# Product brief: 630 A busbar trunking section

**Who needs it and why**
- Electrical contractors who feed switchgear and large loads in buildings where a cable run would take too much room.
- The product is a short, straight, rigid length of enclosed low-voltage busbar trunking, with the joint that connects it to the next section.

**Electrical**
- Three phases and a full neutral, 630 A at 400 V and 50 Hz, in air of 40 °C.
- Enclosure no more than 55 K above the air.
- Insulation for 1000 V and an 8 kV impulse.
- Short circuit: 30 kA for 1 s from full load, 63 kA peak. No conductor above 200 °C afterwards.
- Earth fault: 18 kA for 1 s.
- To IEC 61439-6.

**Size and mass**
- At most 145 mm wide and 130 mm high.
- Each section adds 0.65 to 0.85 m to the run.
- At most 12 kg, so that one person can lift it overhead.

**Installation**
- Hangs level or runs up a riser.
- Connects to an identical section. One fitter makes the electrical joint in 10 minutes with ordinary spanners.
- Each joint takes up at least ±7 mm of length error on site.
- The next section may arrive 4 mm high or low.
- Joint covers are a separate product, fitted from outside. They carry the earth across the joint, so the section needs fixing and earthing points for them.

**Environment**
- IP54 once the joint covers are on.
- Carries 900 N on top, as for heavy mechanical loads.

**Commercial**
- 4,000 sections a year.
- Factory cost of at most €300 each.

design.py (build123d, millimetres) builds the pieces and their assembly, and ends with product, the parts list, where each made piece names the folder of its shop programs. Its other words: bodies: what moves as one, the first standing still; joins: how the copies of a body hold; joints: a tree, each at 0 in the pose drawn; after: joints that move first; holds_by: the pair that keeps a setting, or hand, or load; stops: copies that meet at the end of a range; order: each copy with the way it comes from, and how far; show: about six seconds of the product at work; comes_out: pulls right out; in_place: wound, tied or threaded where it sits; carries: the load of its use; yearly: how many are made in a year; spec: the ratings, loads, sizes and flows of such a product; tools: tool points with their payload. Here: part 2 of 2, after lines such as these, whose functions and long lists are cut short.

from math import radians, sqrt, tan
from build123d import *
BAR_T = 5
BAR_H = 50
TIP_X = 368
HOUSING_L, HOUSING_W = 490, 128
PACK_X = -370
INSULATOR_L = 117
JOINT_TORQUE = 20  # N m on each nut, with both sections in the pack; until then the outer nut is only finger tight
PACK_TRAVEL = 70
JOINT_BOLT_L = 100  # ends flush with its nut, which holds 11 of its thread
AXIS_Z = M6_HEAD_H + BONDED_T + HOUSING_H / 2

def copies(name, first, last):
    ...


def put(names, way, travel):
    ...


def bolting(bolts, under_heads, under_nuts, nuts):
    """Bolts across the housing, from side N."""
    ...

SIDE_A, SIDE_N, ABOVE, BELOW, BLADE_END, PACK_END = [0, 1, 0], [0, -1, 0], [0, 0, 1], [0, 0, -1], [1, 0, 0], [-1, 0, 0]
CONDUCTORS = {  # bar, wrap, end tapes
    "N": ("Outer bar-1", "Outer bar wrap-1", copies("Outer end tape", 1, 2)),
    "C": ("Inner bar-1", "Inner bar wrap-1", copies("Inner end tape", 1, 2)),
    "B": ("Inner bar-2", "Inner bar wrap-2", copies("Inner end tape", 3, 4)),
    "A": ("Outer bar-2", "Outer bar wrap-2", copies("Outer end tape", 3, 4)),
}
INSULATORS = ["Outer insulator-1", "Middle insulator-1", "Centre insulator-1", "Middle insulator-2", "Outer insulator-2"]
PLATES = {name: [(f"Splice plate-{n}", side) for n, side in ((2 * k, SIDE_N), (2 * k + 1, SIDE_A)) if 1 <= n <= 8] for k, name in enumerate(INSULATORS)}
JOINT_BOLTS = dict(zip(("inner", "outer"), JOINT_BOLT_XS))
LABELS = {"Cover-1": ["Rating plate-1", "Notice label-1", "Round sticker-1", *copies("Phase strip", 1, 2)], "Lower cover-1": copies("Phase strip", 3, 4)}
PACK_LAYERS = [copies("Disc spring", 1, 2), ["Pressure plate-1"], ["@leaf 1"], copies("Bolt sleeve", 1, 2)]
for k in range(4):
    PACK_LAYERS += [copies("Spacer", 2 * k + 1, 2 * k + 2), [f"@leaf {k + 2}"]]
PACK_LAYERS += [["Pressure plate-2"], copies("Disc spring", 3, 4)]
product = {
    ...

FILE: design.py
    "order": [
        *[{"group": f"conductor {phase}", "steps": [{"put": [conductor]}, {"put": [film], "in_place": "wound"}, {"put": tapes, "in_place": "wound"}]}
          for phase, (conductor, film, tapes) in CONDUCTORS.items()],
        *[{"group": f"end block {n}", "steps": [{"put": [f"End block-{n}"]}, put([f"Earth washer-{n}"], back, 50), put([f"Earth bolt-{n}"], back, 60)]}
          for n, back in enumerate((SIDE_N, SIDE_N, SIDE_A, SIDE_A), 1)],
        *[{"group": f"leaf {k}", "steps": [{"put": [name]}, *[put([plate], side, 20) for plate, side in PLATES[name]]]}
          for k, name in enumerate(INSULATORS, 1)],
        {"put": ["Side channel-2"]},
        put(["Liner-1"], SIDE_A, 30),
        put([*copies("Edge pad", 1, 13), "Anchor bush-1"], SIDE_A, 30),  # on the pins of a fixture, which the bolts then push out
        *[put([f"@conductor {phase}"], SIDE_A, 60) for phase in CONDUCTORS],
        {"group": "lined channel", "steps": [{"put": ["Side channel-1"]}, put(["Liner-2"], SIDE_N, 30)]},
        put(["@lined channel"], SIDE_A, 30),
        *bolting(copies("Tie bolt", 1, 10), copies("Bonded seal", 13, 22), copies("Bonded seal", 23, 32), copies("Nut", 1, 10)),
        *[put([f"@end block {n}"], side, 60) for n, side in enumerate((SIDE_A, SIDE_A, SIDE_N, SIDE_N), 1)],
        *bolting(copies("Clamp bolt", 1, 4), copies("Washer", 1, 4), copies("Spring washer", 1, 4), copies("Nut", 11, 14)),
        put(copies("Square nut", 1, 12), BLADE_END, HOUSING_L),
        {"put": copies("Slot plug", 1, 8), "in_place": "poured"},
        {"put": copies("End plug", 1, 4), "in_place": "poured"},
        put(copies("Cover seal", 1, 2), ABOVE, 10),
        put(["Cover-1"], ABOVE, 30),
        put(copies("Bonded seal", 1, 6), ABOVE, 10),
        put(copies("Cover bolt", 1, 6), ABOVE, 30),
        put(copies("Cover seal", 3, 4), BELOW, 10),
        put(["Lower cover-1"], BELOW, 30),
        put(copies("Bonded seal", 7, 12), BELOW, 10),
        put(copies("Cover bolt", 7, 12), BELOW, 30),
        {"put": copies("Wall seal", 1, 8), "in_place": "poured"},
        {"group": "joint pack", "steps": [
            {"put": copies("Joint bolt", 1, 2)},
            *[put(layer, SIDE_A, JOINT_BOLT_L) for layer in PACK_LAYERS],
            put(copies("Joint nut", 1, 2), SIDE_A, 30),
        ]},
        put(["@joint pack"], PACK_END, PACK_TRAVEL),
        put(LABELS["Cover-1"], ABOVE, 10),
        put(LABELS["Lower cover-1"], BELOW, 10),
    ],
    "show": [
        {"move": {"inner nut": -720, "outer nut": -720}, "seconds": 1.5},
        {"move": {"pack": PACK_TRAVEL}, "seconds": 1.5},
        {"move": {"pack": 0}, "seconds": 1.5},
        {"move": {"inner nut": 0, "outer nut": 0}, "seconds": 1.5},
    ],
    "carries": [{"on": ["Cover-1"], "newtons": 900}],  # the heavy mechanical load of IEC 61439-6
    "spec": {
        "size": [TIP_X - PACK_X + INSULATOR_L / 2, HOUSING_W, 2 * AXIS_Z],
        "grams": 11600,
        "volts": 400, "amps": 630, "hz": 50, "ka": 30, "bil_kv": 8, "watts_lost": 90, "cooling": "AN",
        "loads": [{"joint": f"{side} nut", "newton_metres": JOINT_TORQUE} for side in JOINT_BOLTS],
        "ip": 54,  # once the joint covers are on
        "mates": [[conductor, f"bar {BAR_H}x{BAR_T}"] for conductor, _, _ in CONDUCTORS.values()]
                 + [["Splice plate-1", f"slot for bar {BAR_H}x{BAR_T}"], ["Cover-1", "joint cover slots"], ["Lower cover-1", "joint cover slots"]]
                 + [[block, "M8"] for block in copies("End block", 1, 4)] + [[block, "M5"] for block in copies("End block", 1, 2)],
        # In a finished joint both nuts are slackened, and the next section is drawn back
        "swap": {"pull": PACK_END, "grip": "Outer insulator-1", "release": "inner nut", "live": False, "tools": True},
    },
}
